**Desktop palletizing robot arm with gripper**

**Who needs it**
- A firm that rents automation kits to technical colleges. Students pick, sort and stack small blocks.
- Kits change hands every few weeks, get knocked and driven into their end positions, and are repaired between courses.

**What it must do**
- Carry 0.65 kg, held by the gripper. Work is 15 to 40 mm wide.
- Pick at bench level 300 mm from the base axis, and stack 40 mm cubes four high at 250 mm.
- Keep the work upright wherever the arm goes.
- Swing at least 280° about the base. Every arm axis reaches 90°/s.
- Return to a taught point within 0.2 mm.
- Find its own position after a power cut.

**Limits**
- Base within 140 × 180 mm; whole arm under 4 kg.
- Dry classrooms, 10 to 35 °C, six hours a day.
- One switch cuts power to all drives.
- A worn arm drive is exchanged in 30 minutes with hand tools, with no mechanical adjustment.

**Must fit**
- Our bench plates: four M4 threads, 112 × 150 mm.
- A 12 V, 60 W adapter with a 5.5 × 2.1 mm plug; USB-C; RS485.
- The kit's laser (12 V, 0.8 A) and pump (12 V, 0.4 A), used in turn with the gripper. Students must not be able to swap plugs.
- The gripper also goes on toy-brick models: 4.8 mm pin holes at 8 mm pitch in its back.

**Volume and maker**
- 400 a year.
- The maker machines and assembles in-house. Outside firms offer casting, moulding, printing, sheet work, forging, extrusion, gear cutting, coating and electronics.

**Design reasoning**

**What 0.65 kg at arm's length asks**

1. **Load cases.** The payload weighs 6.4 N. I allow an estimated 0.33 kg for forearm, wrist and gripper, and 0.29 kg for the upper arm.
   - Shoulder, arm level: 0.98 × 9.81 × 0.13 + 0.29 × 9.81 × 0.065 = 1.4 N m.
   - Forearm, level: 0.98 × 9.81 × 0.15 = 1.4 N m.
   - Tilt on the base bearings: 0.98 × 9.81 × 0.34 = 3.3 N m.

2. **Links of 130 and 150 mm.** With the shoulder 10.5 mm ahead of the base axis and the pads 53 mm ahead of the wrist, the arm reaches 340 mm. The fourth cube at 250 mm needs the wrist 205 mm from the shoulder; the linkage allows 277 mm.

**Keeping weight off the arm and the work upright**

3. **Both arm motors ride on the turret.** A 450 g motor at the elbow would add 0.45 × 9.81 × 0.13 = 0.57 N m to the shoulder, 40% more. Instead the second motor turns a 30 mm crank on the shoulder axis, and a push rod moves the forearm's tail.

4. **Rods keep the wrist level.** A fourth motor could do it, but it would need homing and could be programmed wrongly. A rear rod of 130 mm and a front rod of 150 mm complete two more parallelograms, so the wrist stays level without control.

**Ten to one with little backlash**

5. **Two belt stages per arm axis.** The motor's 0.55 N m can't carry 1.4 N m directly. A gearhead with 0.25° of backlash could let the forearm's end, and the pads with it, move 150 × 0.0044 = 0.7 mm. One belt stage from 14 teeth would need 140 teeth, a 134 mm pulley. Stages of 14:28 and 14:70 give 10:1 with a 67 mm pulley.
   - Holding: 0.55 × 10 × 0.95² = 5.0 N m, taken as 4.9. At 100°/s I count on 3.5 N m, against 1.4 needed.
   - The output belt pulls 3.5 / 0.0334 = 105 N running. With 75 N of preload its tight side carries 75 + 105 / 2 = 128 N, over the 120 N at which a 6 mm wide belt works; the load alone makes it 75 + 42 / 2 = 96 N.

6. **Each reduction is a closed unit.** Cheek and cover hold both shafts' bearings. Motor slots tension the first belt, and a roller pushed by a jack screw the second, both on the workshop bench. The tension therefore survives an exchange of drives.

7. **Clamped squares drive the arm.** Each 10 mm output shaft ends in a 7 mm square. The hub is slit and drawn shut by an M3 screw, which removes play. At 4.9 N m the square sees 4900 / (0.208 × 6.98³) = 69 MPa, a third of C45's shear yield of about 200 MPa.

**A base that turns 320° with wires through it**

8. **One 6:1 belt stage.** A 34 mm long motor gives 0.3 × 6 × 0.95 = 1.7 N m holding and about 1.3 N m running. The loaded arm's inertia is about 0.13 kg m², so it reaches 100°/s in roughly 1.75 × 0.13 / 1.3 = 0.17 s.

9. **Two 20 × 32 × 7 bearings in one bore.** Their centres are 19 mm apart, so tilt loads each with 3.3 / 0.019 = 170 N, against a static rating above 2 kN.

10. **Loose cores through a hollow shaft.** Travel is limited, so no slip ring is needed. Twelve thin cores pass the 14 mm bore, lined to 12 mm, into a free loop in the base. One screw head stops the turret both ways.

**Students, power cuts and wrong plugs**

11. **Switches trip before stops.** Each axis has a home switch, and its stop stands 2.3 to 3.3° beyond home. The shoulder has a second stop pin at its far end: 1° past level, the rear rod would meet the upper arm's hub. The pin therefore stops the arm at level, and travel ends 2° before it. Lever travel covers the switches' scatter, so none is adjusted; the controller stores its offset.

12. **One port for every tool.** Ports that differ only in width would let a narrow plug into a wider socket: a two-way plug of 5.9 mm enters a four-way socket of 10.9 mm. Gripper, laser and pump are used in turn, so they share one six-way socket. Each has its own supply contact there, dead until the program names that tool. RS485 has a plug of another series, 6.8 mm thick, and the tool socket is 5.0 mm high at most. Motor and switch leads also unplug at the turret.

**Holding the work**

13. **One servo, two meshed links.** Parallel 30 mm links keep the pads upright while they open from 9 to 45 mm. The servo is limited to 0.3 N m. On 15 mm work each pad presses with 0.3 / (2 × 0.03 × sin 60°) = 5.8 N. With a friction of 0.6, two pads hold 6.9 N.

**Making 400 a year**

- **Housings, links and rods:** milled 6061-T6. Castings would still need every bearing seat machined. The upper arm is a 23 mm wide channel and the forearm 14 mm wide, with pockets that a cutter reaches.
- **Pedestal, base pulley and shafts:** turned, then milled. Both pedestal seats share one bore. Shafts are C45 with ground seats.
- **Wrist pins:** turned from stainless 303.
- **Foot plate, motor bracket, port panel, yokes and belt flanges:** laser-cut sheet, bent where needed.
- **Gripper shells, mount, links and fingers:** PA12 printed from powder, which allows hollow shells and built-in teeth. Holes for pivot pins are reamed.
- **Pads:** cut from rubber sheet.
- **Bought:** motors, servo, belts, motor pulleys, bearings, switches, connectors, driver modules and screws.

**Putting it together**

1. Fit panel and controller board to the foot plate.
2. Build the base drive on its pedestal, draw the harness up through the shaft, and screw the pedestal down.
3. Lower the shell, then bolt the turret floor to the pulley hub.
4. Build, close and tension both arm drives on the bench.
5. Mount the shoulder drive, slide on the linkage and tighten the upper arm's clamp from behind. Then mount the forearm drive and tighten the crank's clamp the same way.
6. Add wrist block, pins, front rod and gripper; plug in the tool cable.
7. Home the arm and store the offsets.

For service, an arm drive draws off after three cover screws, one clamp screw and two plugs. The board and base belt lie deeper: both drives, the linkage, the turret floor and the shell come off first.

**Check against the brief**

Not yet in the model that follows: arm brakes, a stronger gripper servo, a guard that keeps USB-C plugs out of the tool socket, stops for the forearm's far end and for the crank against the push rod, a cap on the arm motors' current, a guard for the RS485 pins, a way to notice lost steps and two shorter screws for the gripper off its mount. All eight hold up its release.

| Target | Verdict |
|---|---|
| 0.65 kg carried | Met by the arm's drives; missed by the grip, since 6.9 N against 6.4 N leaves only 8% for fast starts. Even that rests on an assumed friction of 0.6, still to be tested, and leaves out losses in the links |
| Work 15 to 40 mm | Met: jaws open 9 to 45 mm |
| 300 mm at bench level | Met: 338 mm with the pads 20 mm up |
| Four cubes at 250 mm | Met: 205 of 277 mm used |
| Work upright | Met by the parallelograms |
| 280° swing | Met: 320° |
| 90°/s | To be tested with the arm motors' current capped; uncapped, I count on 3.5 N m at 100°/s for the 1.4 needed |
| 0.2 mm repeatability | To be tested |
| Finds its position | Met: a home switch on each axis |
| 140 × 180 mm base | Met: 124 × 162 mm |
| Under 4 kg | To be shown: 3.0 kg specified; adding up the pieces gives about 3.3 kg, and the brakes and the stronger servo must stay within the other 0.7 kg |
| Classroom duty, six hours a day | To be tested, motor heat above all |
| One switch | Met: a rocker cuts all drives |
| 30-minute exchange | To be tested; belts stay tensioned, but the home offset must be stored again |
| M4 pattern, ports, brick holes | Met in size: 112 × 150 mm; 5.5 × 2.1 mm jack, USB-C, RS485; 4.8 mm holes at 8 mm pitch. These are 4 mm deep, so the pins' hold is to be tested. Off its mount the gripper needs two M3 × 25 screws, not yet in the model, as the 30 mm ones bottom |
| Plugs can't be swapped | Met among the tools and RS485: gripper, laser and pump share one port. The 15.9 mm wide tool plug can't pass the 12.4 mm RS485 window, nor the 6.8 mm thick RS485 plug enter the 5.0 mm high tool socket. Missed for USB-C, whose plug can be pushed into an empty tool socket, and for the adapter, whose 5.5 mm barrel passes the RS485 window, as a USB-C plug does |
| 12 V, 60 W | To be tested with all axes moving, the brakes released and the stronger servo gripping. The listed currents already take 12 × 3.7 + 5 × 1.3 = 51 W, so brakes and added servo current must fit in 9 W. With the laser in the gripper's place they take 12 × (3.7 + 0.8) = 54 W, which leaves the brakes 6 W |

**Trade-offs, and what must change**

- Grip has only 8% in hand on 15 mm work. Fast starts with a full load need testing, and slippery work must be lighter. A dropped block can hurt, so the gripper needs a servo that holds 0.6 N m continuously: 6.9 × 0.6 / 0.3 = 13.8 N, twice the load. It will outgrow the present servo's 23 × 12 mm room, so the front shell must change with it; its weight and current, and the load on the printed teeth, have to be worked out.
- There are no brakes. A loaded arm may sink when power goes. Each arm motor needs a power-off brake of 0.3 N m, twice the 1.4 / 10 = 0.14 N m it must hold; its weight and current count toward the 4 kg and 60 W, and its leads need a drive plug with more than the present four ways.
- There are no encoders. Steps lost in a collision go unnoticed until the next homing. The controller must learn of them, from the drivers' load sensing or from added encoders; which of the two is still to be settled.
- A USB-C plug, 8.3 × 2.4 mm, is thin enough to be pushed into an empty tool socket, whose supply contacts are dead only until the program names a tool. 12 V there could harm the computer at the cable's other end, so the socket needs a guard that keeps this plug out; its form has to be worked out. The adapter's barrel could likewise put 12 V on the RS485 pins, and a USB-C plug reaches them too. They need a guard that stops both; a plain shroud round the 6.8 mm thick RS485 plug would still let the 5.5 mm barrel in, so its form has to be worked out as well.
- The forearm has a stop pin only beyond home. At the far end just the controller's count limits it, so after lost steps the links can meet. Students will drive it there, so it needs a far-end stop, and the crank needs stops at both ends of its travel to the push rod; where they fit has to be worked out. At 150° that rod clears the upper arm by only 0.4 mm, so a few degrees of travel must go to make room; picking at 300 mm uses about 240 of the linkage's 277 mm.
- At stall the output belt sees 4.9 / 0.0334 = 147 N, above its working pull. The arm motors' current must be capped so that preload and half the pull stay within 120 N: 2 × (120 − 75) × 0.0334 = 3.0 N m, still twice the 1.4 needed. The speed left at that current has to be checked.
- The crank pin's bearing sees 4.9 / (0.03 × sin 27°) = 360 N at stall, near its static rating of about 430 N; capped at 3.0 N m, it sees 220 N.
- The controller keeps the push rod 27 to 150° from the crank, so the forearm's range depends on the shoulder.

design.py (build123d, millimetres) builds the pieces and their assembly, and ends with product, the parts list, where each made piece names the folder of its shop programs. Its other words: bodies: what moves as one, the first standing still; joins: how the copies of a body hold; joints: a tree, each at 0 in the pose drawn; loops: pins that close a linkage; couples: gears, screws, belts and cables; followers: pushed along until they touch; cables: drawn only; order: each copy with the way it comes from, and how far; show: about six seconds of the product at work; stands: false if it is held, hung or bolted down; mounted: what a wall, door or bench holds; yearly: how many are made in a year; spec: the ratings, loads, sizes and flows of such a product; drives: what moves each axis; tools: tool points with their payload. Part 1 of 4:

FILE: design.py
"""Desktop palletizing arm: three stepper axes, three parallelograms and a two-finger gripper."""

import math
from collections import namedtuple
from functools import cache

from build123d import *


# Timing belts: pitch, pitch line above the pulley's tips, the belt's back, and the groove's depth, bottom and flared mouth
Belt = namedtuple("Belt", "pitch cord back depth bottom mouth")
GT2, GT3 = Belt(2, 0.254, 0.63, 0.76, 1.1, 2), Belt(3, 0.381, 1.26, 1.14, 1.7, 3)


def polar(r, degrees, about=(0, 0)):
    return about[0] + r * math.cos(math.radians(degrees)), about[1] + r * math.sin(math.radians(degrees))


def beside(origin, way, along, left):
    """The point so far along a direction, and so far to the left of it."""
    return polar(left, way + 90, polar(along, way, origin))


def pitch_r(teeth, kind=GT2):
    return teeth * kind.pitch / (2 * math.pi)


def tip_r(teeth, kind=GT2):
    return pitch_r(teeth, kind) - kind.cord


def seat(bearing):
    return bearing[1] - SEAT_PRESS


def tight(pin):
    return pin - PIN_PRESS


def belt_centres(length, small, large, kind=GT2):
    """The centre distance at which a stock belt is taut."""
    a, b, centres = pitch_r(small, kind), pitch_r(large, kind), length / 2
    for _ in range(30):
        lean = math.asin((b - a) / centres)
        centres = (length - math.pi * (a + b) - 2 * lean * (b - a)) / (2 * math.cos(lean))
    return round(centres, 2)


def switch_at(cam, r, along, way, hand=1):
    """Where a home switch stands, so that a cam of radius r at its hard stop presses the lever to LEVER_STOPPED."""
    x, y = beside(LEVER_ROOT, LEVER_STOPPED, along, r)
    return beside(cam, way, -x, -hand * y)


# ---- Linkage. Points are (y, z); directions count from +y (rearward) toward +z.
SHOULDER = (-10.5, 107)
UPPER_ARM, FOREARM = 130, 150
LEAN, DROOP = 27, 23.5  # the upper arm leans back, the forearm points down
TAIL, TAIL_KINK = 30, 12.5
FRONT_LEVEL, FRONT_LEVEL_WAY = 30, 133
REAR_LEVEL, REAR_LEVEL_WAY = 33, 28
BASE_RANGE, SHOULDER_RANGE, FOREARM_RANGE = (-150, 170), (-1.5, LEAN + 88), (-5 - DROOP, 110 - DROOP)
ARM_WAY, CRANK_WAY = 90 - LEAN, DROOP + TAIL_KINK
ELBOW = polar(UPPER_ARM, ARM_WAY, SHOULDER)
WRIST = polar(-FOREARM, DROOP, ELBOW)
CRANK_PIN, TAIL_PIN = (polar(TAIL, CRANK_WAY, p) for p in (SHOULDER, ELBOW))
ANCHOR_PIN, PLATE_REAR_PIN = (polar(REAR_LEVEL, REAR_LEVEL_WAY, p) for p in (SHOULDER, ELBOW))
PLATE_FRONT_PIN, LUG_PIN = (polar(FRONT_LEVEL, FRONT_LEVEL_WAY, p) for p in (ELBOW, WRIST))

# ---- Standards
PITCH = {2: 0.4, 2.5: 0.45, 3: 0.5, 4: 0.7, 5: 0.8}  # ISO metric coarse
CLEARANCE, FITTED = {2: 2.4, 3: 3.4, 4: 4.5}, {5: 5.1}
COUNTERSINK = {2: 4.48, 3: 6.72, 4: 8.96}  # ISO 10642
LEAD = 0.3  # lead-in at seats and shaft ends
NEMA, NEMA_HOLES, NEMA_PILOT, NEMA_SHAFT, NEMA_FLAT = 42.3, 31, 22, 5, 2  # NEMA 17
NEMA_SCREWS = [(i * NEMA_HOLES / 2, j * NEMA_HOLES / 2) for i in (-1, 1) for j in (-1, 1)]
BELT_W, BASE_BELT, LONG_BELT, SHORT_BELT = 6, 272, 279, 111  # the base's is 2GT, the arm's are 3GT
B6804, B6800, B688, B686 = (20, 32, 7), (10, 19, 5), (8, 16, 5), (6, 13, 5)  # bore, outside, width
F695, F684, MF106, F6701 = (5, 13, 4, 15, 1), (4, 9, 4, 10.3, 1), (6, 10, 3, 11.2, 0.6), (12, 18, 4, 19.5, 0.8)  # and flange
SHIM, FLANGE_PLAY = 0.5, 0.3
SEAT_PRESS, PIN_PRESS = 0.008, 0.02  # M7 seats for outer rings, fitted with retaining compound; dowel reamers that cut under size
DOWEL_TRAVEL, DOWEL_PLAY = 0.5, 0.02  # along and across the slot that takes the second dowel of a pair
JOURNAL_PLAY, STOP_D = 0.008, 5  # g5 journals slide into rings that are already seated
SWITCH_L, SWITCH_Y, SWITCH_T, SWITCH_HOLES, SWITCH_POST, POST_HOLE = 18.5, (-2.7, 3.8), 5.3, 13, (2.6, 1.5), 2.7  # D2HW lever switch: one post, one M3 screw
# Its lever's tip trips 8.4 +- 0.8 above the screw and may go down to 7; at the hard stops it stands at 7.2, so every switch trips first.
LEVER_ROOT, LEVER_L, LEVER_FREE, LEVER_STOPPED, LEVER_END = (-6, 4.6), 13.8, 28, 11, 10  # the last three are slopes
DRIVE_SOCKET, HOME_SOCKET, SOCKET_CORNER, SOCKET_PLAY = (7.6, 6.4), (5.6, 4.4), 1.1, 0.2  # snap-in sockets of 2 mm pitch, 2 x 2 and 2 ways
SOCKET_BACK, SOCKET_NOSE, SOCKET_DEPTH, PLUG_OUT = 5, 1.5, 4.5, 3

# ---- Base
FOOT_T, FOOT_REAR, FOOT_CORNER, BENCH_HOLE, BENCH_INSET = 4, 100, 3, 4.5, 6
BASE_R, BASE_REAR, BASE_TOP, BASE_CORNER, BASE_CHAMFER = 62, 88, 60.5, 13, 11
BASE_WALL, SHELL_BOSS, SHELL_FILLET, SHELL_THREAD = 2, 4, 6.5, 8
SHELL_STEPS = [(BASE_WALL, 49), (5.5, 52.5), (9, 56), (11.5, BASE_TOP - BASE_WALL)]  # inset and height of the inside
BENCH_HOLES = [(s * (BASE_R - BENCH_INSET), y) for s in (-1, 1) for y in (BENCH_INSET - BASE_R, FOOT_REAR - BENCH_INSET)]
SHELL_SCREWS = [*(polar(BASE_R - 4.5, a) for a in (-14, -90, -166)), *((s * (BASE_R - 4.5), 63) for s in (-1, 1))]
PORT_W, PORT_TOP, PORT_CORNER = 90, 42, 5
PANEL_T, PANEL_BEND, PANEL_FLANGE, PANEL_PLAY = 1.5, 1.5, 13, 0.3
VENTS, VENT = [(-38 + 5 * k, 30) for k in range(9)], (2, 13)  # width and run of each slot
PANEL_Y = BASE_REAR
PANEL_SCREWS = [(s * 25, PANEL_Y - 8) for s in (-1, 1)]
ROCKER_AT, ROCKER_HOLE = (22, 31.5), (19.1, 12.8)

# ---- J1 drive
BASE_TEETH, BASE_MOTOR_TEETH, BASE_MOTOR_WAY, BASE_MOTOR_L, BASE_MOTOR_SHAFT = 120, 20, 122, 34, 18
BASE_CENTRES = belt_centres(BASE_BELT, BASE_MOTOR_TEETH, BASE_TEETH)
BASE_MOTOR = polar(BASE_CENTRES, BASE_MOTOR_WAY)
BASE_MOTOR_SCREWS = [(BASE_MOTOR[0] + x, BASE_MOTOR[1] + y) for x, y in NEMA_SCREWS if x < 0 or y > 0]  # the pulley covers the fourth corner
KEY_HOLE = 5  # in the shell, over each of these screws
PEDESTAL_D, PEDESTAL_NECK, PEDESTAL_ROOM, PEDESTAL_LIP, PEDESTAL_TOP = 54, 39, 35, 29, 53.5
LIP_Z, LOWER_BEARING_Z, UPPER_BEARING_Z = 23.5, 25, 44
CLIP_Z, CLIP_GROOVE, CLIP_W = UPPER_BEARING_Z + B6804[2], 33.7, 1.3  # groove to DIN 472, 32 bore
CLIP_WALL, CLIP_T, CLIP_GAP = 2.4, 1.15, 8  # a ring without lugs, which leaves room for the shaft's collar
SLEEVE_L, SLEEVE_PLAY = UPPER_BEARING_Z - LOWER_BEARING_Z - B6804[2], 0.1
PEDESTAL_SCREWS, PEDESTAL_THREAD = [polar(22.5, 45 + 90 * k) for k in range(4)], 10
WINDOW_W, WINDOW_H, WAIST_D, WAIST_Z = 20, 9, 40, (17, 29)
BRACKET_Z, BRACKET_T, BRACKET_TRAVEL, BRACKET_THREAD = 38.5, 2.5, 1, 7
BRACKET_SCREWS = [polar(23, BASE_MOTOR_WAY + a) for a in (50, 180, -50)]
SPINDLE_BOTTOM, SPINDLE_TOP, SPINDLE_BORE, SPINDLE_COLLAR = 16, 82, 14, 23.5
SPINDLE_RELIEF, SPINDLE_FLAT, SPINDLE_FLAT_Z, SPINDLE_NOTCH_Z = (18.4, 22.7, 24.7), 9, 75.5, 72  # relief: diameter, from, to
SPINDLE_JOURNAL, SPINDLE_HUB, SPINDLE_SPIGOT = B6804[0] - JOURNAL_PLAY, 20.04, 19.98  # sliding in the bearings; pressed in the pulley; sliding in the floor
NUT_H, NUT_FLATS, NUT_SPACER = 5, 24, 2.5  # a 24 mm socket, 33 outside, reaches the nut from below
OUTER_SLEEVE, INNER_SLEEVE = (PEDESTAL_LIP, B6804[1] - SLEEVE_PLAY), (B6804[0] + SLEEVE_PLAY, SPINDLE_COLLAR)
SLEEVE_COLLAR, SLEEVE_COLLAR_Z = PEDESTAL_LIP - 0.6, (1, 4)  # centres the inner sleeve in the outer one until the shaft is in
BASE_PULLEY_Z, BASE_PULLEY_W, HUB_D, HUB_TOP, HUB_RECESS, HUB_SEAT = 48.5, 7.5, 52, 66.5, 41, 54.5
HUB_HOLE = HUB_D + 1
DOG_R, DOG_WAY, DOG_Z, BASE_OVERRUN, STOP_HEAD, BASE_SWITCH_TILT = 33, 25, 43, 3, 8.5, 25
DOG, DOG_STOPPED = polar(DOG_R, DOG_WAY), DOG_WAY + BASE_RANGE[1] + BASE_OVERRUN
BASE_WINDOWS, BASE_WINDOW_D = [polar(31.3, DOG_WAY + 30 * k) for k in range(1, 12)], 7
BASE_STOP = polar(DOG_R, DOG_STOPPED + 2 * math.degrees(math.asin((STOP_D + STOP_HEAD) / 4 / DOG_R)))  # one screw head stops the dog both ways
BASE_SWITCH_WAY = DOG_STOPPED + 90 + BASE_SWITCH_TILT
BASE_SWITCH = switch_at(polar(DOG_R, DOG_STOPPED), STOP_D / 2, LEVER_L - 1, BASE_SWITCH_WAY)
BASE_SWITCH_POST, BASE_SWITCH_SCREW = (polar(s * SWITCH_HOLES / 2, BASE_SWITCH_WAY, BASE_SWITCH) for s in (-1, 1))

# ---- Controller board
BOARD_Z, BOARD_T, BOARD_REAR, BOARD_HOLE = 10, 1.6, 86, 3.2
BOARD_OUTLINE = [(28.5, 0, 2), (57.5, 0, 2), (57.5, 52, 2), (52.5, 55, 2), (52.5, 76, 2), (44.5, 76, 1), (44.5, BOARD_REAR, 2),
                 (-44.5, BOARD_REAR, 2), (-44.5, 72, 2), (-7, 72, 1), (-7, 28, 2), (12.5, 28, 2), (28.5, 12, 2)]
BOARD_SCREWS = [(-40, 79), (-2.5, 69.5), (48, 70), (53, 4.5), (-2.5, 32)]
DRIVERS = [(1.5 + 16 * k, 46.7) for k in range(3)]  # J1, J3, J2
MOTOR_SOCKETS = [(x, 61) for x, _ in DRIVERS]
SWITCH_SOCKETS = [(53.5, 14 + 9 * k) for k in range(3)]  # J1, J3, J2
POWER_SOCKET = (47, 60)
USB_PORT, JACK_PORT, PORT_FACE = 24, 37.5, BOARD_REAR + 0.3
USB_WINDOW, JACK_WINDOW = (13, 7.1, 1), 10.5  # they let in the plugs' bodies: USB-C allows 12.35 x 6.5
XH_PITCH, XH_DEPTH, XH_HEIGHT, XH_PLUG, XH_WALL, XH_GRIP = 2.5, 5.8, 7, 11, 0.8, 0.04  # JST XH
XH_SIDE, PORT_PLAY = 6.1, 0.5  # height of a side-entry header, and the room above and below it in its window
TOOL_WAYS, TOOL_PORT = 6, -27  # JST XH, shared by gripper, laser and pump
RS485_WAYS, RS485_PORT, VH_SIDE, VH_FOOT, VH_DEPTH = 3, 8, 8.5, 4.8, 11.5  # JST VH: neither plug enters the other's socket
USB_H, JACK_H = 1.7, 6.5  # middle of the USB-C receptacle and of the 5.5 x 2.1 jack above the board
BOARD_TOP = BOARD_Z + BOARD_T
PORT_Z = BOARD_TOP + XH_SIDE - XH_DEPTH / 2  # middle of the tool ports' plugs
JACK_PIN, POWER_PITCH, POWER_PLUG = (JACK_PORT, PORT_FACE - 13.75), 3.96, 16.5  # JST VH

# ---- Turret. Housing points are (rearward, up) from the shoulder axis; levels count from the middle plane.
HOUSING_R, HOUSING_REAR, HOUSING_CORNER, HOUSING_CHAMFER = 40, 88, 12, 5
CHEEK_X, CHEEK_T, COVER_T, PAD_T = 12.5, 3, 15, 3.5
COVER_X = CHEEK_X + CHEEK_T
MOTOR_X = COVER_X + COVER_T + PAD_T
ARM_MOTOR_L, ARM_MOTOR_CAP, ARM_MOTOR_SHAFT = 60, 10, 20
MOTOR_TEETH, MIDDLE_TEETH, PINION_TEETH, OUTPUT_TEETH = 14, 28, 14, 70
TENSIONER_AT, TENSIONER_TRAVEL, TAKE_UP = (62, -14.3), (-4, 12), 0.4  # a roller on the long belt's slack side; drawn back, it is clear of the belt
BELT_WINDOW, BELT_WINDOW_D = (56, 13.7), 7  # the long belt is plucked here while it is tensioned
LONG_CENTRES = belt_centres(LONG_BELT - TAKE_UP, PINION_TEETH, OUTPUT_TEETH, GT3)
SHORT_CENTRES = belt_centres(SHORT_BELT, MOTOR_TEETH, MIDDLE_TEETH, GT3)
PINION_AT, MOTOR_AT = (LONG_CENTRES, 0), (LONG_CENTRES - SHORT_CENTRES, 0)
MOTOR_SCREWS, MOTOR_SCREW_HEAD, MOTOR_SCREW_SEAT = [(MOTOR_AT[0] + u, v) for u, v in NEMA_SCREWS], 6, 16.5
COVER_WALL, COVER_FRONT_WALL, COVER_DEPTH, COVER_BOSS, COVER_FILLET, BELT_ROOM_DEPTH = 4, 4.7, 12, 4.3, 3.2, 14
EAR_R, MOTOR_PULLEY_D, PULLEY_HOLE, MIDDLE_ROOM, MOTOR_TRAVEL, PILOT_DEPTH = 11, 16, 17, 14.8, 1.2, 2.3
CHEEK_BOSS, CHEEK_LIP, CHEEK_LIP_D, BEARING_BOSS, COVER_SEAT_Z, RECESS_D = 23, 0.7, 16, 20, 7.7, 14
COVER_SCREWS, SIDE_THREAD = [(60.5, 25.5), (42.5, -29), (78, -26)], 8
CASE_R, CASE_THREAD = 37.3, 7
CASE_SCREWS = {polar(CASE_R, 104): 0, polar(CASE_R, 175): 1, (60.5, 34.5): 0, (80, -33): 0}  # how deep each head is sunk; the front one nicks the rim
COVER_DOWELS, COVER_DOWEL, COVER_DOWEL_DEPTH = [(62, COVER_WALL / 2 - HOUSING_R), polar(HOUSING_R - COVER_FRONT_WALL / 2, 250)], 2.5, 4
CABLE_HOLE, CABLE_HOLE_D, MOTOR_LEAD, SHAFT_HOLE_D = (54, -28), 9.5, 3.5, 7  # the drive's socket passes the cable hole
FLOOR_DOWELS, ANCHOR_DOWELS = [(-12, -24.5), (70, -25.5)], [(u, COVER_SCREWS[0][1]) for u in (68, 78)]
FLOOR_TOP, FLOOR_FRONT, FLOOR_LIP, FLOOR_LIP_Z, LOCK_Z, LOCK_RELIEF = 86.5, -28, 2, 74.4, 78.5, 11
HUB_SCREWS = [(i * 8.5, j * 13) for i in (-1, 1) for j in (-1, 1)]
HUB_SCREW_SEAT, HUB_SCREW_HEAD, FLOOR_ROOF = 78.5, 6.4, 2.5
CHANNEL_W, CABLE_ROOM, ROOF_SOCKETS = 9.5, (19, 35.5, 55), [(s * 4, 50.5) for s in (-1, 1)]  # room: width, from, to
ANCHOR_AT = polar(REAR_LEVEL, REAR_LEVEL_WAY)
ANCHOR_BLOCK, ANCHOR_WEB, ANCHOR_NOSE = ((57, 82), (20, 31)), (-6, -1), 5.5
REAR_ROD_W, REAR_EYE, PUSH_EYE = 7, 6.5, 8.5
SHOULDER_OVERRUN, FOREARM_OVERRUN = 3.3, 2.3  # degrees from home to the stop
ARM_STOPPED, CRANK_STOPPED = ARM_WAY + SHOULDER_RANGE[0] - SHOULDER_OVERRUN, polar(TAIL, CRANK_WAY + FOREARM_RANGE[0] - FOREARM_OVERRUN)
SHOULDER_SWITCH = switch_at(beside(ANCHOR_AT, ARM_STOPPED, 21, -REAR_ROD_W / 2), 0, LEVER_L, ARM_STOPPED)
SHOULDER_STOP = beside(ANCHOR_AT, ARM_STOPPED, 26, -(REAR_ROD_W + STOP_D) / 2)
SHOULDER_LEVER = 9.7
SHOULDER_END = beside((0, 0), ARM_WAY + SHOULDER_RANGE[1] + 2, 25, 21.8)  # the far-end stop, 2 degrees beyond the range, meets the upper arm's edge
FOREARM_SWITCH, FOREARM_STOP = switch_at(CRANK_STOPPED, PUSH_EYE, LEVER_L - 0.5, 180, -1), polar(PUSH_EYE + STOP_D / 2, -130, CRANK_STOPPED)
HOME = {-1: (SHOULDER_SWITCH, ARM_STOPPED, SHOULDER_STOP), 1: (FOREARM_SWITCH, 180, FOREARM_STOP)}
HOME_POST, HOME_SCREW = ({s: polar(k * SWITCH_HOLES / 2, way, at) for s, (at, way, _) in HOME.items()} for k in (-1, 1))

# ---- Reductions
INNER_BEARING_X, OUTER_BEARING_X = CHEEK_X + CHEEK_LIP, COVER_X + COVER_SEAT_Z
SQUARE, SQUARE_FROM, SQUARE_TO, SQUARE_PLAY, SQUARE_WAY = 7, 0.5, 11.5, 0.02, 45
SQUARE_LEAD, SQUARE_MOUTH = 1.8, 8  # the cone on the shaft's end, and the countersink in each hub
SLIT, CLAMP_AT, CLAMP_SEAT, CLAMP_NOTCH, CLAMP_THREAD = 1, 7.2, 5.5, 4.3, 9  # each hub is slit below its square and drawn shut from behind
OUTPUT_PILOT, OUTPUT_COLLAR, OUTPUT_FLANGE, OUTPUT_FLANGE_X, OUTPUT_FLANGE_T, OUTPUT_THREAD = 12, 10, 36, 20.8, 2, 11
OUTPUT_END = OUTER_BEARING_X + B688[2] - 0.1
OUTPUT_SCREWS = [polar(15, 45 + 90 * k) for k in range(4)]
OUTPUT_PULLEY_X, PULLEY_W, FLANGE_RECESS, BOSS_RECESS, BOSS_RECESS_X = 16.2, 6.4, OUTPUT_FLANGE + 1, CHEEK_BOSS + 1, 18.6
OUTPUT_WINDOWS, OUTPUT_WINDOW_D = [polar(25, 45 * k) for k in range(8)], 10
PINION_X, MIDDLE_X, MIDDLE_SEAT, PINION_BEARING_X = 16.3, 22.6, 7, COVER_X + BELT_ROOM_DEPTH
PINION_FLOAT = 0.2  # end float, so that closing the housing doesn't squeeze the pinion's bearings
PINION_SHOULDER = PINION_BEARING_X - PINION_FLOAT
BELT_FLANGE_D, BELT_FLANGE_T, PINION_SHIM, PINION_SEAT = 17, 0.5, 0.3, 3.4
LONG_BELT_X, SHORT_BELT_X = 16.4, 22.8
BEARING_FIT, PRESS = 0.008, 0.04
YOKE_T, YOKE_W, YOKE_REACH, YOKE_H, YOKE_SCREW_Z, YOKE_SCREW_L = 0.8, 9, 9, 5.8, 3.5, 20
ROLLER_X, STUD_FROM, STUD_HEAD, STUD_FLATS, STUD_PLAY = COVER_X + YOKE_T + PINION_SHIM, 13, (8, 0.7), 5, 0.1
STUD_FLATS_TO, STUD_END = ROLLER_X - 0.1, ROLLER_X + B686[2] + STUD_HEAD[1]

# ---- Links. Each is drawn with its first pivot at the origin and its length along X.
ARM_HALF, FORK_HALF, ARM_HUB_FACE, ARM_HUB_END, ARM_FILLET = 11.5, 7.5, -4, 11, 4.2
ARM_WEB, ARM_WEB_FROM, ARM_WEB_TO, ARM_SLOT_W, ARM_SLOTS = (14.5, 17.5), -6, 81, 7.5, [(12, 42), (48, 76)]
ARM_OUTLINE = [(0, 3, 14.5), (8, -5, 6), (27, -14, -10.2), (47.5, -3, 8), (104, -105.6, -100), (UPPER_ARM, 0, 8.5), (121, 88.6, -80), (58, -8.5, 30)]  # the waist clears the push rod's eye
ARM_HOLE, ARM_HOLE_D = (54, 7.5), 2.5
ARM_CLAMP_Z = (ARM_HUB_FACE - ARM_HALF) / 2
CRANK_T, CRANK_HUB, CRANK_EYE, CRANK_EAR = 6, 9.5, 6, (8.5, 5, 2)  # ear: down, to each side, radius
CRANK_SHOULDER, CRANK_SPIGOT, CRANK_END = 13.5, F6701[0] - 0.02, 11  # the spigot runs in the upper arm's bearing
ROD_X, ROD_T, ROD_W, ROD_EYE, ROD_FILLET = 7.5, 4.5, 10, 9, 5
PUSH_KNEE = (20, -4.4)
FRONT_ROD_X, FRONT_ROD_T = -21.5, 5
PLATE_X, PLATE_T, PLATE_WINDOW = -20, 6, (2, 21.5, 14, 6.5)  # window: from, to, height, width
PLATE_RELIEF = 0.3  # under the far bearing's flange: that bearing is pressed in until it meets the near one, ring to ring
PLATE_FRONT = polar(FRONT_LEVEL, FRONT_LEVEL_WAY)
PLATE_OUTLINE = [(0, 0, 9.5), (*ANCHOR_AT, 5.5), (24, 33.4, -12), (1, 12, 16.5), (-22.8, 24, 3), (-21.8, 15, 4)]
FOREARM_HALF, FOREARM_ROOM, FOREARM_ROOF, FOREARM_SLOT_W = 7, 8, 9.7, 11
TAIL_AT, TAIL_FROM, TAIL_FACES, TAIL_BOSS, TAIL_BOSS_TOP = polar(TAIL, TAIL_KINK), 12, (-2, 3.5), 8, CRANK_T
FOREARM_OUTLINE = [(-FOREARM, 4, 10.5), (0, 1.25, 9.75), (*TAIL_AT, 5)]
FOREARM_SLOTS = [((-127.5, 3.6), (-75.5, 2.8)), ((-57.5, 2.6), (-21.5, 2))]
FOREARM_POCKETS = [(-137, -68), (-65, -12)]
WRIST_HALF, WRIST_FORK, WRIST_FRONT, WRIST_BOTTOM, WRIST_TOP, WRIST_SLOT = 16, 8.5, -41.5, -9.5, 10, -21
WRIST_REAR, WRIST_EAR, WRIST_LEAD = 7, 6, 0.7
WRIST_PIN, WRIST_PIN_L, WRIST_PIN_WAIST, WRIST_PIN_THREAD = 5, 7.5, (4.5, 2, 5.5), 4  # waist: diameter, from, to
WRIST_PIN_X = FOREARM_HALF + F684[4]
WRIST_OUTLINE = [(WRIST_FRONT, WRIST_BOTTOM, 0), (WRIST_REAR, WRIST_BOTTOM, 1.5), (WRIST_REAR, WRIST_EAR, 1.5), (-13, WRIST_EAR, 5.5), (-17, WRIST_TOP, 2), (WRIST_FRONT, WRIST_TOP, 0)]
LUG_FRONT, LUG_PEAK, LUG_HEIGHT, LUG_SLOPE = -26.5, -16.5, 27.5, math.tan(math.radians(40))
LUG_TOP = [(LUG_PEAK, LUG_HEIGHT, 2), (LUG_FRONT, LUG_HEIGHT, 2)]
LUG_OUTLINE = [*WRIST_OUTLINE[:3], (LUG_PEAK + (LUG_HEIGHT - WRIST_EAR) * LUG_SLOPE, WRIST_EAR, 3.2), *LUG_TOP, (LUG_FRONT, WRIST_TOP, 3.2), WRIST_OUTLINE[-1]]
LUG_PAD = [(LUG_FRONT, 14, 2), (LUG_PEAK + (LUG_HEIGHT - 14) * LUG_SLOPE, 14, 1), *LUG_TOP]
LUG_THREAD = 7
TOOL_SCREWS, TOOL_THREAD, TOOL_PILOT, TOOL_PILOT_DEPTH, WRIST_SET_SCREW = [(-34, s * 6) for s in (-1, 1)], 8, 8, 5, 12

# ---- Gripper: X across, Y up from the gears' axes, Z forward from the fingers' front faces.
GRIP_HALF, GRIP_TOP, GRIP_ROUND_Y, GRIP_SPLIT, GRIP_FRONT, GRIP_EDGE = 26.5, 25, -6.5, 0.3, 13.5, 2
GRIP_ROOM, GRIP_BACK, GRIP_DEPTH, GRIP_BELOW_WRIST, GRIP_WALL = -11.6, -17, 23, 3, 2
BULGE_X, BULGE_Y, BULGE_Z, BULGE_EDGE = -8, (-9.5, 8), 37, 1.8
GEAR_TEETH, GEAR_X, GEAR_Z, GEAR_BACKLASH = 22, 11, (-5.2, -11.2), 0.2  # module 1
TEETH_TO, GEAR_RECESS = -0.4, 13  # the toothed rim reaches round the servo's boss
LINK, LINK_DROP, LINK_EYE, LINK_W, LINK_CHEEK, LINK_PLAY = 30, 26, 3.5, 6.4, 5.7, 0.3
GRIP_RANGE = (-LINK_DROP, 40)
INNER_PIVOT, STEM = (4.5, -19.5), (6.5, 19.5)
JAW, JAW_DROP, PAD = (12, 24), 6, 2
JAW_FACE, PIN_HOLE = -10, 3.05  # reamed for the 3 mm shoulders
LINK_PIVOT_L, FINGER_PIVOT_L, SHORT_PIVOT_L = 24, 18, 7
SHELL_BOLTS, POST_BOLT, TOP_HOLES = [(s * 12, 19) for s in (-1, 1)], (0, -12.5), [(s * 17.5, z) for s in (-1, 1) for z in (5, -12)]
BOLT_INSERT, PIVOT_INSERT, BOLT_ROOM = (3, 6), (2, 4), 11  # thread and length of the brass inserts
PIVOT_ROOM = PIVOT_INSERT[1] + 1.5
BRICK_HOLE, BRICK_PITCH, BRICK_CENTRE = 4.8, 8, (0, 6.5)  # toy-brick pins
BRICK_HOLES = [beside(BRICK_CENTRE, 45, i * BRICK_PITCH, j * BRICK_PITCH) for i in (-1, 0, 1) for j in (-1, 0, 1)]
PEG_D, PEG_L, PEG_DIAMOND = BRICK_HOLE - 0.3, 3.3, (1.7, 3.1)  # the mount's pegs, and half the diagonals of the second one's relief
SERVO, SERVO_MIDDLE, SERVO_TAB, SERVO_HOLES = (23, 12, 24), GEAR_X - 5.25, (32.2, 4.3, 6.8), 27.9  # 12 mm micro servo
SERVO_SCREWS = [(SERVO_MIDDLE + s * SERVO_HOLES / 2, 0) for s in (-1, 1)]
SPLINE, SPLINE_END, GEAR_WEB = 4.8, -8.2, -9.7
HORN_HUB, HORN_ARM, HORN_TIP, HORN_T, HORN_PLAY = 3.4, 6.2, 1.9, 1.8, 0.2  # the servo's own two-armed horn
LEAD_EXIT, LEAD_HOLE = (-4.2, 10.5), 4
TONGUE_W, TONGUE_L, TONGUE_T = 22, 11.5, 3.5
GRIP_ORIGIN = (0, WRIST[0] + WRIST_FRONT - GRIP_DEPTH, WRIST[1] - GRIP_BELOW_WRIST)
LOWER_PIVOT, UPPER_PIVOT = polar(LINK, -LINK_DROP, INNER_PIVOT), polar(LINK, -LINK_DROP, (GEAR_X, 0))

UP, DOWN = (Align.CENTER, Align.CENTER, Align.MIN), (Align.CENTER, Align.CENTER, Align.MAX)


# ---------------------------------------------------------------- sketches and features


def top(z):
    return Plane.XY.offset(z)


def wrapped(circles):
    """The outline that a string takes anticlockwise round circles (x, y, r); a negative r is a hollow."""
    spans = []
    for (x0, y0, r0), (x1, y1, r1) in zip(circles, circles[1:] + circles[:1]):
        out = math.degrees(math.atan2(y1 - y0, x1 - x0) - math.acos((r0 - r1) / math.hypot(x1 - x0, y1 - y0)))
        spans.append((polar(r0, out, (x0, y0)), polar(r1, out, (x1, y1))))
    with BuildSketch() as sketch:
        with BuildLine():
            for (start, end), (onward, _) in zip(spans, spans[1:] + spans[:1]):
                TangentArc(end, onward, tangent=Line(start, end) % 1)
        make_face()
    return sketch.sketch


def cornered(corners):
    """A polygon through (x, y, r), each corner rounded to its r."""
    with BuildSketch() as sketch:
        Polygon(*(c[:2] for c in corners), align=None)
        for x, y, r in corners:
            if r:
                fillet(sketch.vertices().sort_by_distance((x, y, 0))[0], r)
    return sketch.sketch


def sharp_corners(sketch):
    corners = []
    for vertex in sketch.vertices():
        at = Vector(vertex)
        a, b = (e % k for e in sketch.edges() for k in (0, 1) if (e @ k - at).length < 1e-4)
        if a.cross(b).length > 0.02:
            corners.append(vertex)
    return corners


def slab(sketch, z0, z1, mode=Mode.ADD, plane=Plane.XY):
    extrude(plane.offset(z0) * sketch, amount=z1 - z0, dir=plane.z_dir, mode=mode)


def block(x, y, z, mode=Mode.ADD):
    """A box between two values on each axis."""
    with Locations((min(x), min(y), min(z))):
        Box(*(abs(b - a) for a, b in (x, y, z)), align=Align.MIN, mode=mode)


def turned(*profile):
    """A profile of (radius, z) turned about Z."""
    with BuildPart() as part:
        with BuildSketch(Plane.XZ):
            Polygon(*profile, align=None)
        revolve(axis=Axis.Z)
    return part.part


def holes(plane, points, d, depth, lead=0.0, way=-1, pilot=None):
    """Holes from a plane, down or (way=1) up, with a chamfered mouth; pilot: (diameter, depth) of the drilling that runs on."""
    profile = [(0, 0), (d / 2 + lead, 0), *([(d / 2, lead)] if lead else []), (d / 2, depth)]
    if pilot:
        profile += [(pilot[0] / 2, depth), (pilot[0] / 2, pilot[1]), (0, pilot[1] + pilot[0] / 2 * math.tan(math.radians(20)))]
    else:
        profile += [(0, depth)]
    cutter = turned(*((r, way * z) for r, z in profile))
    with Locations(*(plane.location * Pos(*p) for p in points)):
        add(cutter, mode=Mode.SUBTRACT)


def tapped(plane, points, size, depth, way=-1):
    holes(plane, points, size, depth, way=way, pilot=(size - PITCH[size], depth + 2 * PITCH[size]))


def reamed(plane, points, d, depth, way=-1):
    holes(plane, points, d, depth, LEAD, way, pilot=(round(d - 0.2, 1), depth + 0.7))


def countersunk(plane, points, size, depth, way=-1, sunk=0):
    holes(plane, points, CLEARANCE[size], depth, (COUNTERSINK[size] - CLEARANCE[size]) / 2 + sunk, way)


def slots(points, d, travel, way=0):
    with BuildSketch() as sketch:
        with Locations(*points):
            SlotCenterToCenter(travel, d, rotation=way)
    return sketch.sketch


def slot(a, b, width):
    return slots([((a[0] + b[0]) / 2, (a[1] + b[1]) / 2)], width, math.dist(a, b), math.degrees(math.atan2(b[1] - a[1], b[0] - a[0])))


def dowel_slot(dowels, d):
    """The first dowel locates in a round hole. The second only clocks, in a slot that points at the first."""
    (x0, y0), (x1, y1) = dowels
    return slots([(x1, y1)], d + DOWEL_PLAY, DOWEL_TRAVEL, math.degrees(math.atan2(y1 - y0, x1 - x0)))


def slotted(dowels, d, depth):
    """That slot, upward from z = 0, with a chamfered mouth."""
    slab(dowel_slot(dowels, d), 0, depth, Mode.SUBTRACT)
    extrude(dowel_slot(dowels, d + 2 * LEAD), amount=LEAD, taper=45, mode=Mode.SUBTRACT)


def disc(d, at=(0, 0)):
    with BuildSketch() as sketch:
        with Locations(at):
            Circle(d / 2)
    return sketch.sketch


def oblong(x, y, r=0):
    return cornered([(x[0], y[0], r), (x[1], y[0], r), (x[1], y[1], r), (x[0], y[1], r)])


def socket_outline(size, at=(0, 0), grow=SOCKET_PLAY):
    """The cut-out for a snap-in socket."""
    return oblong(*((middle - (wide + grow) / 2, middle + (wide + grow) / 2) for middle, wide in zip(at, size)), SOCKET_CORNER)


def square(across, way=0):
    return cornered([(*polar(across / math.sqrt(2), way + 45 + 90 * k), 0) for k in range(4)])


def octagon(corner, at=(0, 0)):
    with BuildSketch() as sketch:
        with Locations(at):
            Rectangle(NEMA, NEMA)
        chamfer(sketch.vertices(), corner)
    return sketch.sketch


def groove_circles(teeth, kind):
    """Distance from the axis and diameter of a groove's round bottom, and of the arc that flares its mouth."""
    tip = tip_r(teeth, kind)
    return (tip - kind.depth + kind.bottom / 2, kind.bottom), (tip + 0.32 * kind.mouth, kind.mouth)


@cache
def belt_teeth(teeth, kind=GT2):
    with BuildSketch() as sketch:
        Circle(tip_r(teeth, kind))
        for r, d in groove_circles(teeth, kind):
            with PolarLocations(r, teeth):
                Circle(d / 2, mode=Mode.SUBTRACT)
    return sketch.sketch


def d_shape(r, rear, corner, inset=0):
    """Round at -X, square with rounded corners at +X."""
    return wrapped([(0, 0, r - inset), *((rear - corner, s * (r - corner), corner - inset) for s in (-1, 1))])


# ---------------------------------------------------------------- base


def base_outline(inset=0):
    return Rot(Z=90) * d_shape(BASE_R - inset, BASE_REAR - inset, max(BASE_CORNER - inset, SHELL_FILLET))


@cache
def shell_room(inset):
    with BuildSketch() as room:
        add(base_outline(inset))
        if inset < 2 * SHELL_BOSS:
            with Locations(*(Pos(x, y) * Rot(Z=math.degrees(math.atan2(y, x))) for x, y in SHELL_SCREWS)):
                Circle(SHELL_BOSS, mode=Mode.SUBTRACT)
            fillet(sharp_corners(room.sketch_local), SHELL_FILLET)
    return room.sketch


def port_outline(play=0):
    half, high = PORT_W / 2 - play, PORT_TOP - play
    return cornered([(-half, 0, 0), (half, 0, 0), (half, high, PORT_CORNER), (-half, high, PORT_CORNER)])


def foot_sketch():
    with BuildSketch() as sketch:
        add(oblong((-BASE_R, BASE_R), (-BASE_R, FOOT_REAR), FOOT_CORNER))
        with Locations(*BENCH_HOLES):
            Circle(BENCH_HOLE / 2, mode=Mode.SUBTRACT)
    return sketch.sketch


def make_foot_plate():
    with BuildPart() as part:
        slab(foot_sketch(), 0, FOOT_T)
        countersunk(top(0), SHELL_SCREWS, 3, FOOT_T, 1)
        countersunk(top(0), PEDESTAL_SCREWS, 4, FOOT_T, 1)
        holes(top(FOOT_T), BOARD_SCREWS + PANEL_SCREWS, 3, FOOT_T)  # M3
    return part.part


def make_base_shell():
    with BuildPart() as part:
        slab(base_outline(), FOOT_T, BASE_TOP)
        chamfer(part.edges().group_by(Axis.Z)[-1], BASE_CHAMFER)
        for inset, high in SHELL_STEPS:
            slab(shell_room(inset), FOOT_T, high, Mode.SUBTRACT)
        holes(top(BASE_TOP), [(0, 0)], HUB_HOLE, BASE_WALL)
        holes(top(BASE_TOP), BASE_MOTOR_SCREWS, KEY_HOLE, BASE_WALL, LEAD)  # for the key, and for warm air to leave
        slab(port_outline(), -BASE_REAR, BASE_WALL - BASE_REAR, Mode.SUBTRACT, Plane.XZ)
        tapped(top(FOOT_T), SHELL_SCREWS, 3, SHELL_THREAD, 1)
    return part.part


def panel_openings():
    """In the panel's upright: X across, Y the height above the floor."""
    with BuildSketch() as sketch:
        for x, wide, high in ((TOOL_PORT, (TOOL_WAYS + 1) * XH_PITCH, XH_SIDE), (RS485_PORT, power_width(RS485_WAYS), VH_SIDE)):
            with Locations((x, BOARD_TOP + high / 2)):
                RectangleRounded(wide + 2 * PANEL_PLAY, high + 2 * PORT_PLAY, 0.5)
        with Locations((USB_PORT, BOARD_TOP + USB_H)):
            RectangleRounded(*USB_WINDOW)
        with Locations((JACK_PORT, BOARD_TOP + JACK_H)):
            Circle(JACK_WINDOW / 2)
        with Locations(ROCKER_AT):
            Rectangle(*ROCKER_HOLE)
        add(slots(VENTS, *VENT, 90))
    return sketch.sketch


def panel_notch():
    """The flange clears a standoff of the board."""
    x, y = BOARD_SCREWS[0]
    return oblong((-PORT_W, x + 4.5), (y - 10, y + 3.5), 2)


def make_port_panel():
    inside, face = PANEL_Y - PANEL_T, FOOT_T + PANEL_T
    section = cornered([(PANEL_Y - PANEL_FLANGE, FOOT_T, 0), (PANEL_Y, FOOT_T, PANEL_BEND + PANEL_T), (PANEL_Y, PORT_TOP, 0),
                        (inside, PORT_TOP, 0), (inside, face, PANEL_BEND), (PANEL_Y - PANEL_FLANGE, face, 0)])
    with BuildPart() as part:
        slab(section, -PORT_W / 2, PORT_W / 2, plane=Plane.YZ)
        slab(port_outline(PANEL_PLAY), -BASE_REAR, 0, Mode.INTERSECT, Plane.XZ)
        slab(panel_openings(), -PANEL_Y, -inside, Mode.SUBTRACT, Plane.XZ)
        holes(top(face), PANEL_SCREWS, CLEARANCE[3], PANEL_T)
        slab(panel_notch(), FOOT_T, face, Mode.SUBTRACT)
    return part.part


def make_pedestal():
    room, lip, bore, neck, groove = (d / 2 for d in (PEDESTAL_ROOM, PEDESTAL_LIP, seat(B6804), PEDESTAL_NECK, CLIP_GROOVE))
    with BuildPart() as part:
        add(turned((room, FOOT_T), (PEDESTAL_D / 2, FOOT_T), (PEDESTAL_D / 2, WAIST_Z[0]), (WAIST_D / 2, WAIST_Z[0]), (WAIST_D / 2, WAIST_Z[1]),
                   (PEDESTAL_D / 2, WAIST_Z[1]), (PEDESTAL_D / 2, BRACKET_Z), (neck, BRACKET_Z), (neck, PEDESTAL_TOP - LEAD),
                   (neck - LEAD, PEDESTAL_TOP), (bore + LEAD, PEDESTAL_TOP), (bore, PEDESTAL_TOP - LEAD), (bore, CLIP_Z + CLIP_W), (groove, CLIP_Z + CLIP_W),
                   (groove, CLIP_Z), (bore, CLIP_Z), (bore, LOWER_BEARING_Z), (lip, LOWER_BEARING_Z), (lip, LIP_Z), (room, LIP_Z)))
        block((-WINDOW_W / 2, WINDOW_W / 2), (-PEDESTAL_D, 0), (FOOT_T, FOOT_T + WINDOW_H), Mode.SUBTRACT)
        tapped(top(FOOT_T), PEDESTAL_SCREWS, 4, PEDESTAL_THREAD, 1)
        tapped(top(BRACKET_Z), BRACKET_SCREWS, 3, BRACKET_THREAD)
    return part.part


def sleeve(bore, d):
    """The two sleeves between the J1 bearings are faced as a pair, so that the nut can be drawn tight."""
    return turned((bore / 2, 0), (d / 2 - LEAD, 0), (d / 2, LEAD), (d / 2, SLEEVE_L - LEAD), (d / 2 - LEAD, SLEEVE_L), (bore / 2, SLEEVE_L))


def make_outer_sleeve():
    return sleeve(*OUTER_SLEEVE)


def make_inner_sleeve():
    with BuildPart() as part:
        add(sleeve(*INNER_SLEEVE))
        slab(disc(SLEEVE_COLLAR) - disc(INNER_SLEEVE[0]), *SLEEVE_COLLAR_Z)
    return part.part


def make_base_shaft():
    r, bore, (relief, thread_end, seat_start) = B6804[0] / 2, SPINDLE_BORE / 2, SPINDLE_RELIEF
    journal, hub, spigot = (d / 2 for d in (SPINDLE_JOURNAL, SPINDLE_HUB, SPINDLE_SPIGOT))
    with BuildPart() as part:
        add(turned((bore + 0.5, SPINDLE_BOTTOM), (r - 0.7, SPINDLE_BOTTOM), (r, SPINDLE_BOTTOM + 0.7), (r, thread_end),  # M20 x 1
                   (relief / 2, thread_end), (relief / 2, seat_start), (journal, seat_start), (journal, CLIP_Z),
                   (SPINDLE_COLLAR / 2, CLIP_Z), (SPINDLE_COLLAR / 2, HUB_SEAT), (hub, HUB_SEAT), (hub, HUB_TOP - 0.5), (spigot, HUB_TOP - 0.3),
                   (spigot, SPINDLE_TOP - 0.5), (spigot - 0.5, SPINDLE_TOP), (bore + 0.5, SPINDLE_TOP), (bore, SPINDLE_TOP - 0.5), (bore, SPINDLE_BOTTOM + 0.5)))
        block((-r, r), (-r, -SPINDLE_FLAT), (SPINDLE_FLAT_Z, SPINDLE_TOP), Mode.SUBTRACT)  # flat for the lock screw
        block((-CHANNEL_W / 2, CHANNEL_W / 2), (0, r), (SPINDLE_NOTCH_Z, SPINDLE_TOP), Mode.SUBTRACT)  # the cables come in here
    return part.part


def make_base_pulley():
    with BuildPart() as part:
        slab(belt_teeth(BASE_TEETH), BASE_PULLEY_Z, BASE_PULLEY_Z + BASE_PULLEY_W)
        slab(disc(HUB_D), BASE_PULLEY_Z, HUB_TOP)
        holes(top(BASE_PULLEY_Z), [(0, 0)], HUB_RECESS, HUB_SEAT - BASE_PULLEY_Z, way=1)
        holes(top(HUB_SEAT), [(0, 0)], B6804[0], HUB_TOP - HUB_SEAT, 0.5, 1)
        holes(top(HUB_TOP), HUB_SCREWS, 3, HUB_TOP - HUB_SEAT)  # M3
        holes(top(BASE_PULLEY_Z), BASE_WINDOWS, BASE_WINDOW_D, BASE_PULLEY_W, way=1)
        holes(top(BASE_PULLEY_Z), [DOG], tight(STOP_D), BASE_PULLEY_W, LEAD, 1)
    return part.part


def bracket_sketch():
    reach = NEMA_HOLES / 2 + 1.5
    with BuildSketch() as sketch:
        add(wrapped([(0, 0, PEDESTAL_D / 2), (BASE_MOTOR[0] + reach + 11, 34, -6), *((BASE_MOTOR[0] + s * reach, BASE_MOTOR[1] + reach, 5) for s in (1, -1)),
                     (*BASE_SWITCH_POST, 4.5), (*BASE_SWITCH_SCREW, 6)]))
        Circle(PEDESTAL_NECK / 2 + 0.1, mode=Mode.SUBTRACT)
        add(slots([BASE_MOTOR], NEMA_PILOT + 0.3, 2 * BRACKET_TRAVEL, BASE_MOTOR_WAY), mode=Mode.SUBTRACT)
        add(slots(BASE_MOTOR_SCREWS, CLEARANCE[3], 2 * BRACKET_TRAVEL, BASE_MOTOR_WAY), mode=Mode.SUBTRACT)
        with Locations(*BRACKET_SCREWS):
            Circle(CLEARANCE[3] / 2, mode=Mode.SUBTRACT)
    return sketch.sketch


def make_motor_bracket():
    with BuildPart() as part:
        slab(bracket_sketch(), 0, BRACKET_T)
        holes(top(BRACKET_T), [BASE_STOP], FITTED[5], BRACKET_T)
        holes(top(BRACKET_T), [BASE_SWITCH_POST], POST_HOLE, BRACKET_T)
        holes(top(BRACKET_T), [BASE_SWITCH_SCREW], 3, BRACKET_T)  # M3
    return part.part


def make_controller_board():
    with BuildPart() as part:
        slab(cornered(BOARD_OUTLINE), 0, BOARD_T)
        holes(top(BOARD_T), BOARD_SCREWS, BOARD_HOLE, BOARD_T)
        holes(top(BOARD_T), [polar(s * POWER_PITCH / 2, 0, POWER_SOCKET) for s in (-1, 1)], 1.7, BOARD_T)
        slab(slots([JACK_PIN, polar(6, 90, JACK_PIN)], 1, 2) + slots([beside(JACK_PIN, 90, 3, 4.7)], 1, 2, 90), 0, BOARD_T, Mode.SUBTRACT)  # the jack's lugs
    return part.part


# ---------------------------------------------------------------- turret


def housing_outline(inset=0):
    return d_shape(HOUSING_R, HOUSING_REAR, HOUSING_CORNER, inset)


def on_turret(point):
    return SHOULDER[0] + point[0], SHOULDER[1] + point[1]


def floor_outline():
    rear, lip = SHOULDER[0] + HOUSING_REAR, FLOOR_FRONT - FLOOR_LIP
    return cornered([(lip, FLOOR_LIP_Z - 2.5, 1), (FLOOR_FRONT + 9, HUB_TOP, 10), (rear, HUB_TOP, HOUSING_CORNER), (rear, FLOOR_TOP, 2),
                     (FLOOR_FRONT, FLOOR_TOP, 2), (FLOOR_FRONT, FLOOR_LIP_Z + 2, 4.2), (lip, FLOOR_LIP_Z, 1)])


def cable_room():
    """The channel under the turret floor's roof, from the side holes to the J1 shaft."""
    wide, start, end = CABLE_ROOM
    half = [(CHANNEL_W / 2, 0, 0), (CHANNEL_W / 2, start, 1), (wide / 2, start, 3.2), (wide / 2, end, 3.2)]
    return cornered(half + [(-x, y, r) for x, y, r in reversed(half)])


def make_turret_floor():
    roof = FLOOR_TOP - FLOOR_ROOF
    with BuildPart() as part:
        slab(floor_outline(), -CHEEK_X, CHEEK_X, plane=Plane.YZ)
        holes(top(HUB_TOP), [(0, 0)], B6804[0], roof - HUB_TOP, 0.5, 1)
        slab(cable_room(), HUB_TOP, roof, Mode.SUBTRACT)
        for point in ROOF_SOCKETS:
            slab(socket_outline(HOME_SOCKET, point), roof, FLOOR_TOP, Mode.SUBTRACT)
        holes(top(FLOOR_TOP), HUB_SCREWS, CLEARANCE[3], FLOOR_TOP - HUB_TOP)
        holes(top(FLOOR_TOP), HUB_SCREWS, HUB_SCREW_HEAD, FLOOR_TOP - HUB_SCREW_SEAT)
        front = Plane.XZ.offset(FLOOR_LIP - FLOOR_FRONT)
        holes(front, [(0, LOCK_Z)], CLEARANCE[3], LOCK_RELIEF)
        holes(front, [(0, LOCK_Z)], 3, -FLOOR_FRONT)  # M3
        for s in (-1, 1):
            side = Plane.YZ.offset(s * CHEEK_X)
            tapped(side, [on_turret(p) for p in COVER_SCREWS[1:]], 3, SIDE_THREAD, -s)
            holes(side, [on_turret(p) for p in FLOOR_DOWELS], tight(3), CHEEK_X, LEAD, -s)
            holes(side, [on_turret(CABLE_HOLE)], CABLE_HOLE_D, CHEEK_X - CHANNEL_W / 2, LEAD, -s)
    return part.part


def tensioner_slot():
    tight_end, slack_end = TENSIONER_TRAVEL
    return slot(polar(tight_end - 1, 0, TENSIONER_AT), polar(slack_end + 1, 0, TENSIONER_AT), STUD_FLATS + STUD_PLAY)

def cheek(side):
    boss = CHEEK_LIP + B6800[2]
    with BuildPart() as part:
        slab(housing_outline(), 0, CHEEK_T)
        slab(disc(CHEEK_BOSS), CHEEK_T, boss)
        holes(top(boss), [(0, 0)], seat(B6800), B6800[2], LEAD)
        holes(top(boss), [(0, 0)], CHEEK_LIP_D, boss)
        face = top(CHEEK_T)
        holes(face, [PINION_AT], seat(MF106), CHEEK_T)
        holes(face, [PINION_AT], MF106[3] + FLANGE_PLAY, MF106[4])
        holes(face, [MOTOR_AT], SHAFT_HOLE_D, CHEEK_T)
        holes(face, [BELT_WINDOW], BELT_WINDOW_D, CHEEK_T)
        slab(socket_outline(DRIVE_SOCKET, CABLE_HOLE), 0, CHEEK_T, Mode.SUBTRACT)
        holes(face, COVER_SCREWS, CLEARANCE[3], CHEEK_T)
        for point, sunk in CASE_SCREWS.items():
            countersunk(top(0), [point], 2, CHEEK_T, 1, sunk)
        holes(top(0), FLOOR_DOWELS[:1] + ANCHOR_DOWELS, 3, CHEEK_T, LEAD, 1)
        slotted(FLOOR_DOWELS, 3, CHEEK_T)
        holes(top(0), [HOME[side][2]] + [SHOULDER_END] * (side < 0), tight(STOP_D), CHEEK_T, LEAD, 1)
        slab(tensioner_slot(), 0, CHEEK_T, Mode.SUBTRACT)
        holes(face, COVER_DOWELS, tight(COVER_DOWEL), CHEEK_T, LEAD)
        holes(face, [HOME_POST[side]], POST_HOLE, CHEEK_T)
        holes(face, [HOME_SCREW[side]], 3, CHEEK_T)  # M3
        if side < 0:
            mirror(about=Plane.XY, mode=Mode.REPLACE)
    return part.part


def make_forearm_cheek():
    return cheek(1)


def make_shoulder_cheek():
    return cheek(-1)


@cache
def cover_room():
    """The inside of a cover, with a boss from the wall round each screw and a bay for the middle pulley."""
    (u0, v0), (u1, v1), (u2, v2) = COVER_SCREWS
    wall, rear, b, f = HOUSING_R - COVER_WALL, HOUSING_REAR - COVER_WALL, COVER_BOSS, COVER_FILLET
    tongue = lambda u, v, s: [(u + s * (b + f + 0.1), s * (wall - f), f), (u, v, -b), (u - s * (b + f + 0.1), s * (wall - f), f)]
    corner = [(u2 - b - f - 0.1, f - wall, f), (u2, v2, -b), (rear - f, v2 + b + f + 0.1, f)]
    bay = [(rear + 6, -13, -6), (*PINION_AT, MIDDLE_ROOM), (rear + 6, 13, -6)]
    upper_corner = (HOUSING_REAR - HOUSING_CORNER, HOUSING_R - HOUSING_CORNER, HOUSING_CORNER - COVER_WALL)
    return wrapped([(0, 0, HOUSING_R - COVER_FRONT_WALL), *tongue(u1, v1, -1), *corner, *bay, upper_corner, *tongue(u0, v0, 1)])


def belt_room():
    return wrapped([(*MOTOR_AT, PULLEY_HOLE / 2 + 1), (*PINION_AT, MIDDLE_ROOM)])


def chamfer_outline():
    """Behind the motor the large chamfer narrows, to leave a wall round the middle pulley."""
    lower, upper = ((HOUSING_REAR - HOUSING_CORNER, s * (HOUSING_R - HOUSING_CORNER), HOUSING_CORNER) for s in (-1, 1))
    return wrapped([(0, 0, HOUSING_R), lower, (HOUSING_REAR + 20, -19, -20), (*PINION_AT, MIDDLE_ROOM + HOUSING_CHAMFER + 0.4), (HOUSING_REAR + 20, 19, -20), upper])


@cache
def motor_pad():
    """The motor's seat, with an ear over the pinion's bearing."""
    with BuildSketch() as sketch:
        add(octagon(4, MOTOR_AT))
        add(disc(2 * EAR_R, PINION_AT))
        fillet([v for v in sharp_corners(sketch.sketch_local) if abs(v.Y) < EAR_R + 1], 5.5)
    return sketch.sketch


def cover(side):
    pad = COVER_T + PAD_T
    with BuildPart() as part:
        slab(chamfer_outline(), 0, COVER_T)
        chamfer(part.edges().group_by(Axis.Z)[-1], HOUSING_CHAMFER)
        block((HOUSING_REAR, HOUSING_REAR + 10), (-HOUSING_R, HOUSING_R), (0, COVER_T), Mode.SUBTRACT)
        slab(motor_pad(), COVER_T, pad)
        slab(cover_room(), 0, COVER_DEPTH, Mode.SUBTRACT)
        slab(belt_room(), COVER_DEPTH, BELT_ROOM_DEPTH, Mode.SUBTRACT)
        slab(disc(BEARING_BOSS), COVER_SEAT_Z, COVER_DEPTH)
        holes(top(COVER_SEAT_Z), [(0, 0)], seat(B688), B688[2], LEAD, 1)
        holes(top(COVER_T), [(0, 0)], RECESS_D, COVER_T, 0.5)
        holes(top(BELT_ROOM_DEPTH), [PINION_AT], seat(MF106), PINION_SEAT, way=1)
        holes(top(BELT_ROOM_DEPTH), [PINION_AT], MF106[3] + FLANGE_PLAY, MF106[4], way=1)
        slab(slots([MOTOR_AT], PULLEY_HOLE, MOTOR_TRAVEL), BELT_ROOM_DEPTH, pad, Mode.SUBTRACT)
        slab(slots([MOTOR_AT], NEMA_PILOT + 0.1, MOTOR_TRAVEL), pad - PILOT_DEPTH, pad, Mode.SUBTRACT)
        slab(slots(MOTOR_SCREWS, CLEARANCE[3], MOTOR_TRAVEL), COVER_DEPTH, pad, Mode.SUBTRACT)
        slab(slots(MOTOR_SCREWS, MOTOR_SCREW_HEAD, MOTOR_TRAVEL), COVER_DEPTH, MOTOR_SCREW_SEAT, Mode.SUBTRACT)
        countersunk(top(COVER_T), COVER_SCREWS, 3, COVER_T)
        holes(top(COVER_T), [CABLE_HOLE], CABLE_HOLE_D, COVER_T, LEAD)
        tapped(top(0), CASE_SCREWS, 2, CASE_THREAD, 1)
        holes(Plane.YZ.offset(HOUSING_REAR), [(TENSIONER_AT[1], YOKE_SCREW_Z)], 3, COVER_WALL + 1)  # M3, for the jack screw
        reamed(top(0), COVER_DOWELS[:1], COVER_DOWEL, COVER_DOWEL_DEPTH, 1)
        slotted(COVER_DOWELS, COVER_DOWEL, COVER_DOWEL_DEPTH)
        if side < 0:
            mirror(about=Plane.XY, mode=Mode.REPLACE)
    return part.part


def make_forearm_cover():
    return cover(1)


def make_shoulder_cover():
    return cover(-1)


def anchor_block():
    return oblong(*ANCHOR_BLOCK, 4)


def anchor_web():
    (front, rear), (low, high) = ANCHOR_BLOCK
    corners = [(rear - 4, low + 4, 4), (rear - 4, high - 4, 4), (front + 4, high - 4, 4)]
    return wrapped([(*ANCHOR_AT, ANCHOR_NOSE), (54, 15, 8), *corners, (front - 6.3, 22.5, -6.3), (41, 22.5, -6.3)])


def make_rod_anchor():
    with BuildPart() as part:
        slab(anchor_web(), *ANCHOR_WEB)
        for s, face in zip((-1, 1), ANCHOR_WEB):
            slab(anchor_block(), *sorted((face, s * CHEEK_X)))
        holes(top(ANCHOR_WEB[1]), [ANCHOR_AT], 4, ANCHOR_WEB[1] - ANCHOR_WEB[0])  # M4
        for s in (-1, 1):
            tapped(top(s * CHEEK_X), COVER_SCREWS[:1], 3, SIDE_THREAD, -s)
            holes(top(s * CHEEK_X), ANCHOR_DOWELS, tight(3), CHEEK_X, LEAD, -s)
    return part.part


def make_output_shaft():
    slide, r = (B6800[0] - JOURNAL_PLAY) / 2, (B688[0] + BEARING_FIT) / 2
    pilot, flange, collar = OUTPUT_PILOT / 2 - 0.01, OUTPUT_FLANGE / 2, OUTPUT_COLLAR / 2
    shoulder, back = INNER_BEARING_X + B6800[2], OUTPUT_FLANGE_X + OUTPUT_FLANGE_T
    with BuildPart() as part:
        add(turned((0, SQUARE_FROM), (slide - SQUARE_LEAD, SQUARE_FROM), (slide, SQUARE_FROM + SQUARE_LEAD), (slide, shoulder), (pilot, shoulder), (pilot, OUTPUT_FLANGE_X),
                   (flange, OUTPUT_FLANGE_X), (flange, back), (collar, back), (collar, OUTER_BEARING_X), (r, OUTER_BEARING_X),
                   (r, OUTPUT_END - LEAD), (r - LEAD, OUTPUT_END), (0, OUTPUT_END)))
        slab(disc(OUTPUT_PILOT) - square(SQUARE - SQUARE_PLAY), SQUARE_FROM, SQUARE_TO, Mode.SUBTRACT)
        holes(top(back), OUTPUT_SCREWS, CLEARANCE[3], OUTPUT_FLANGE_T)
        tapped(top(OUTPUT_END), [(0, 0)], 5, OUTPUT_THREAD)
    return part.part
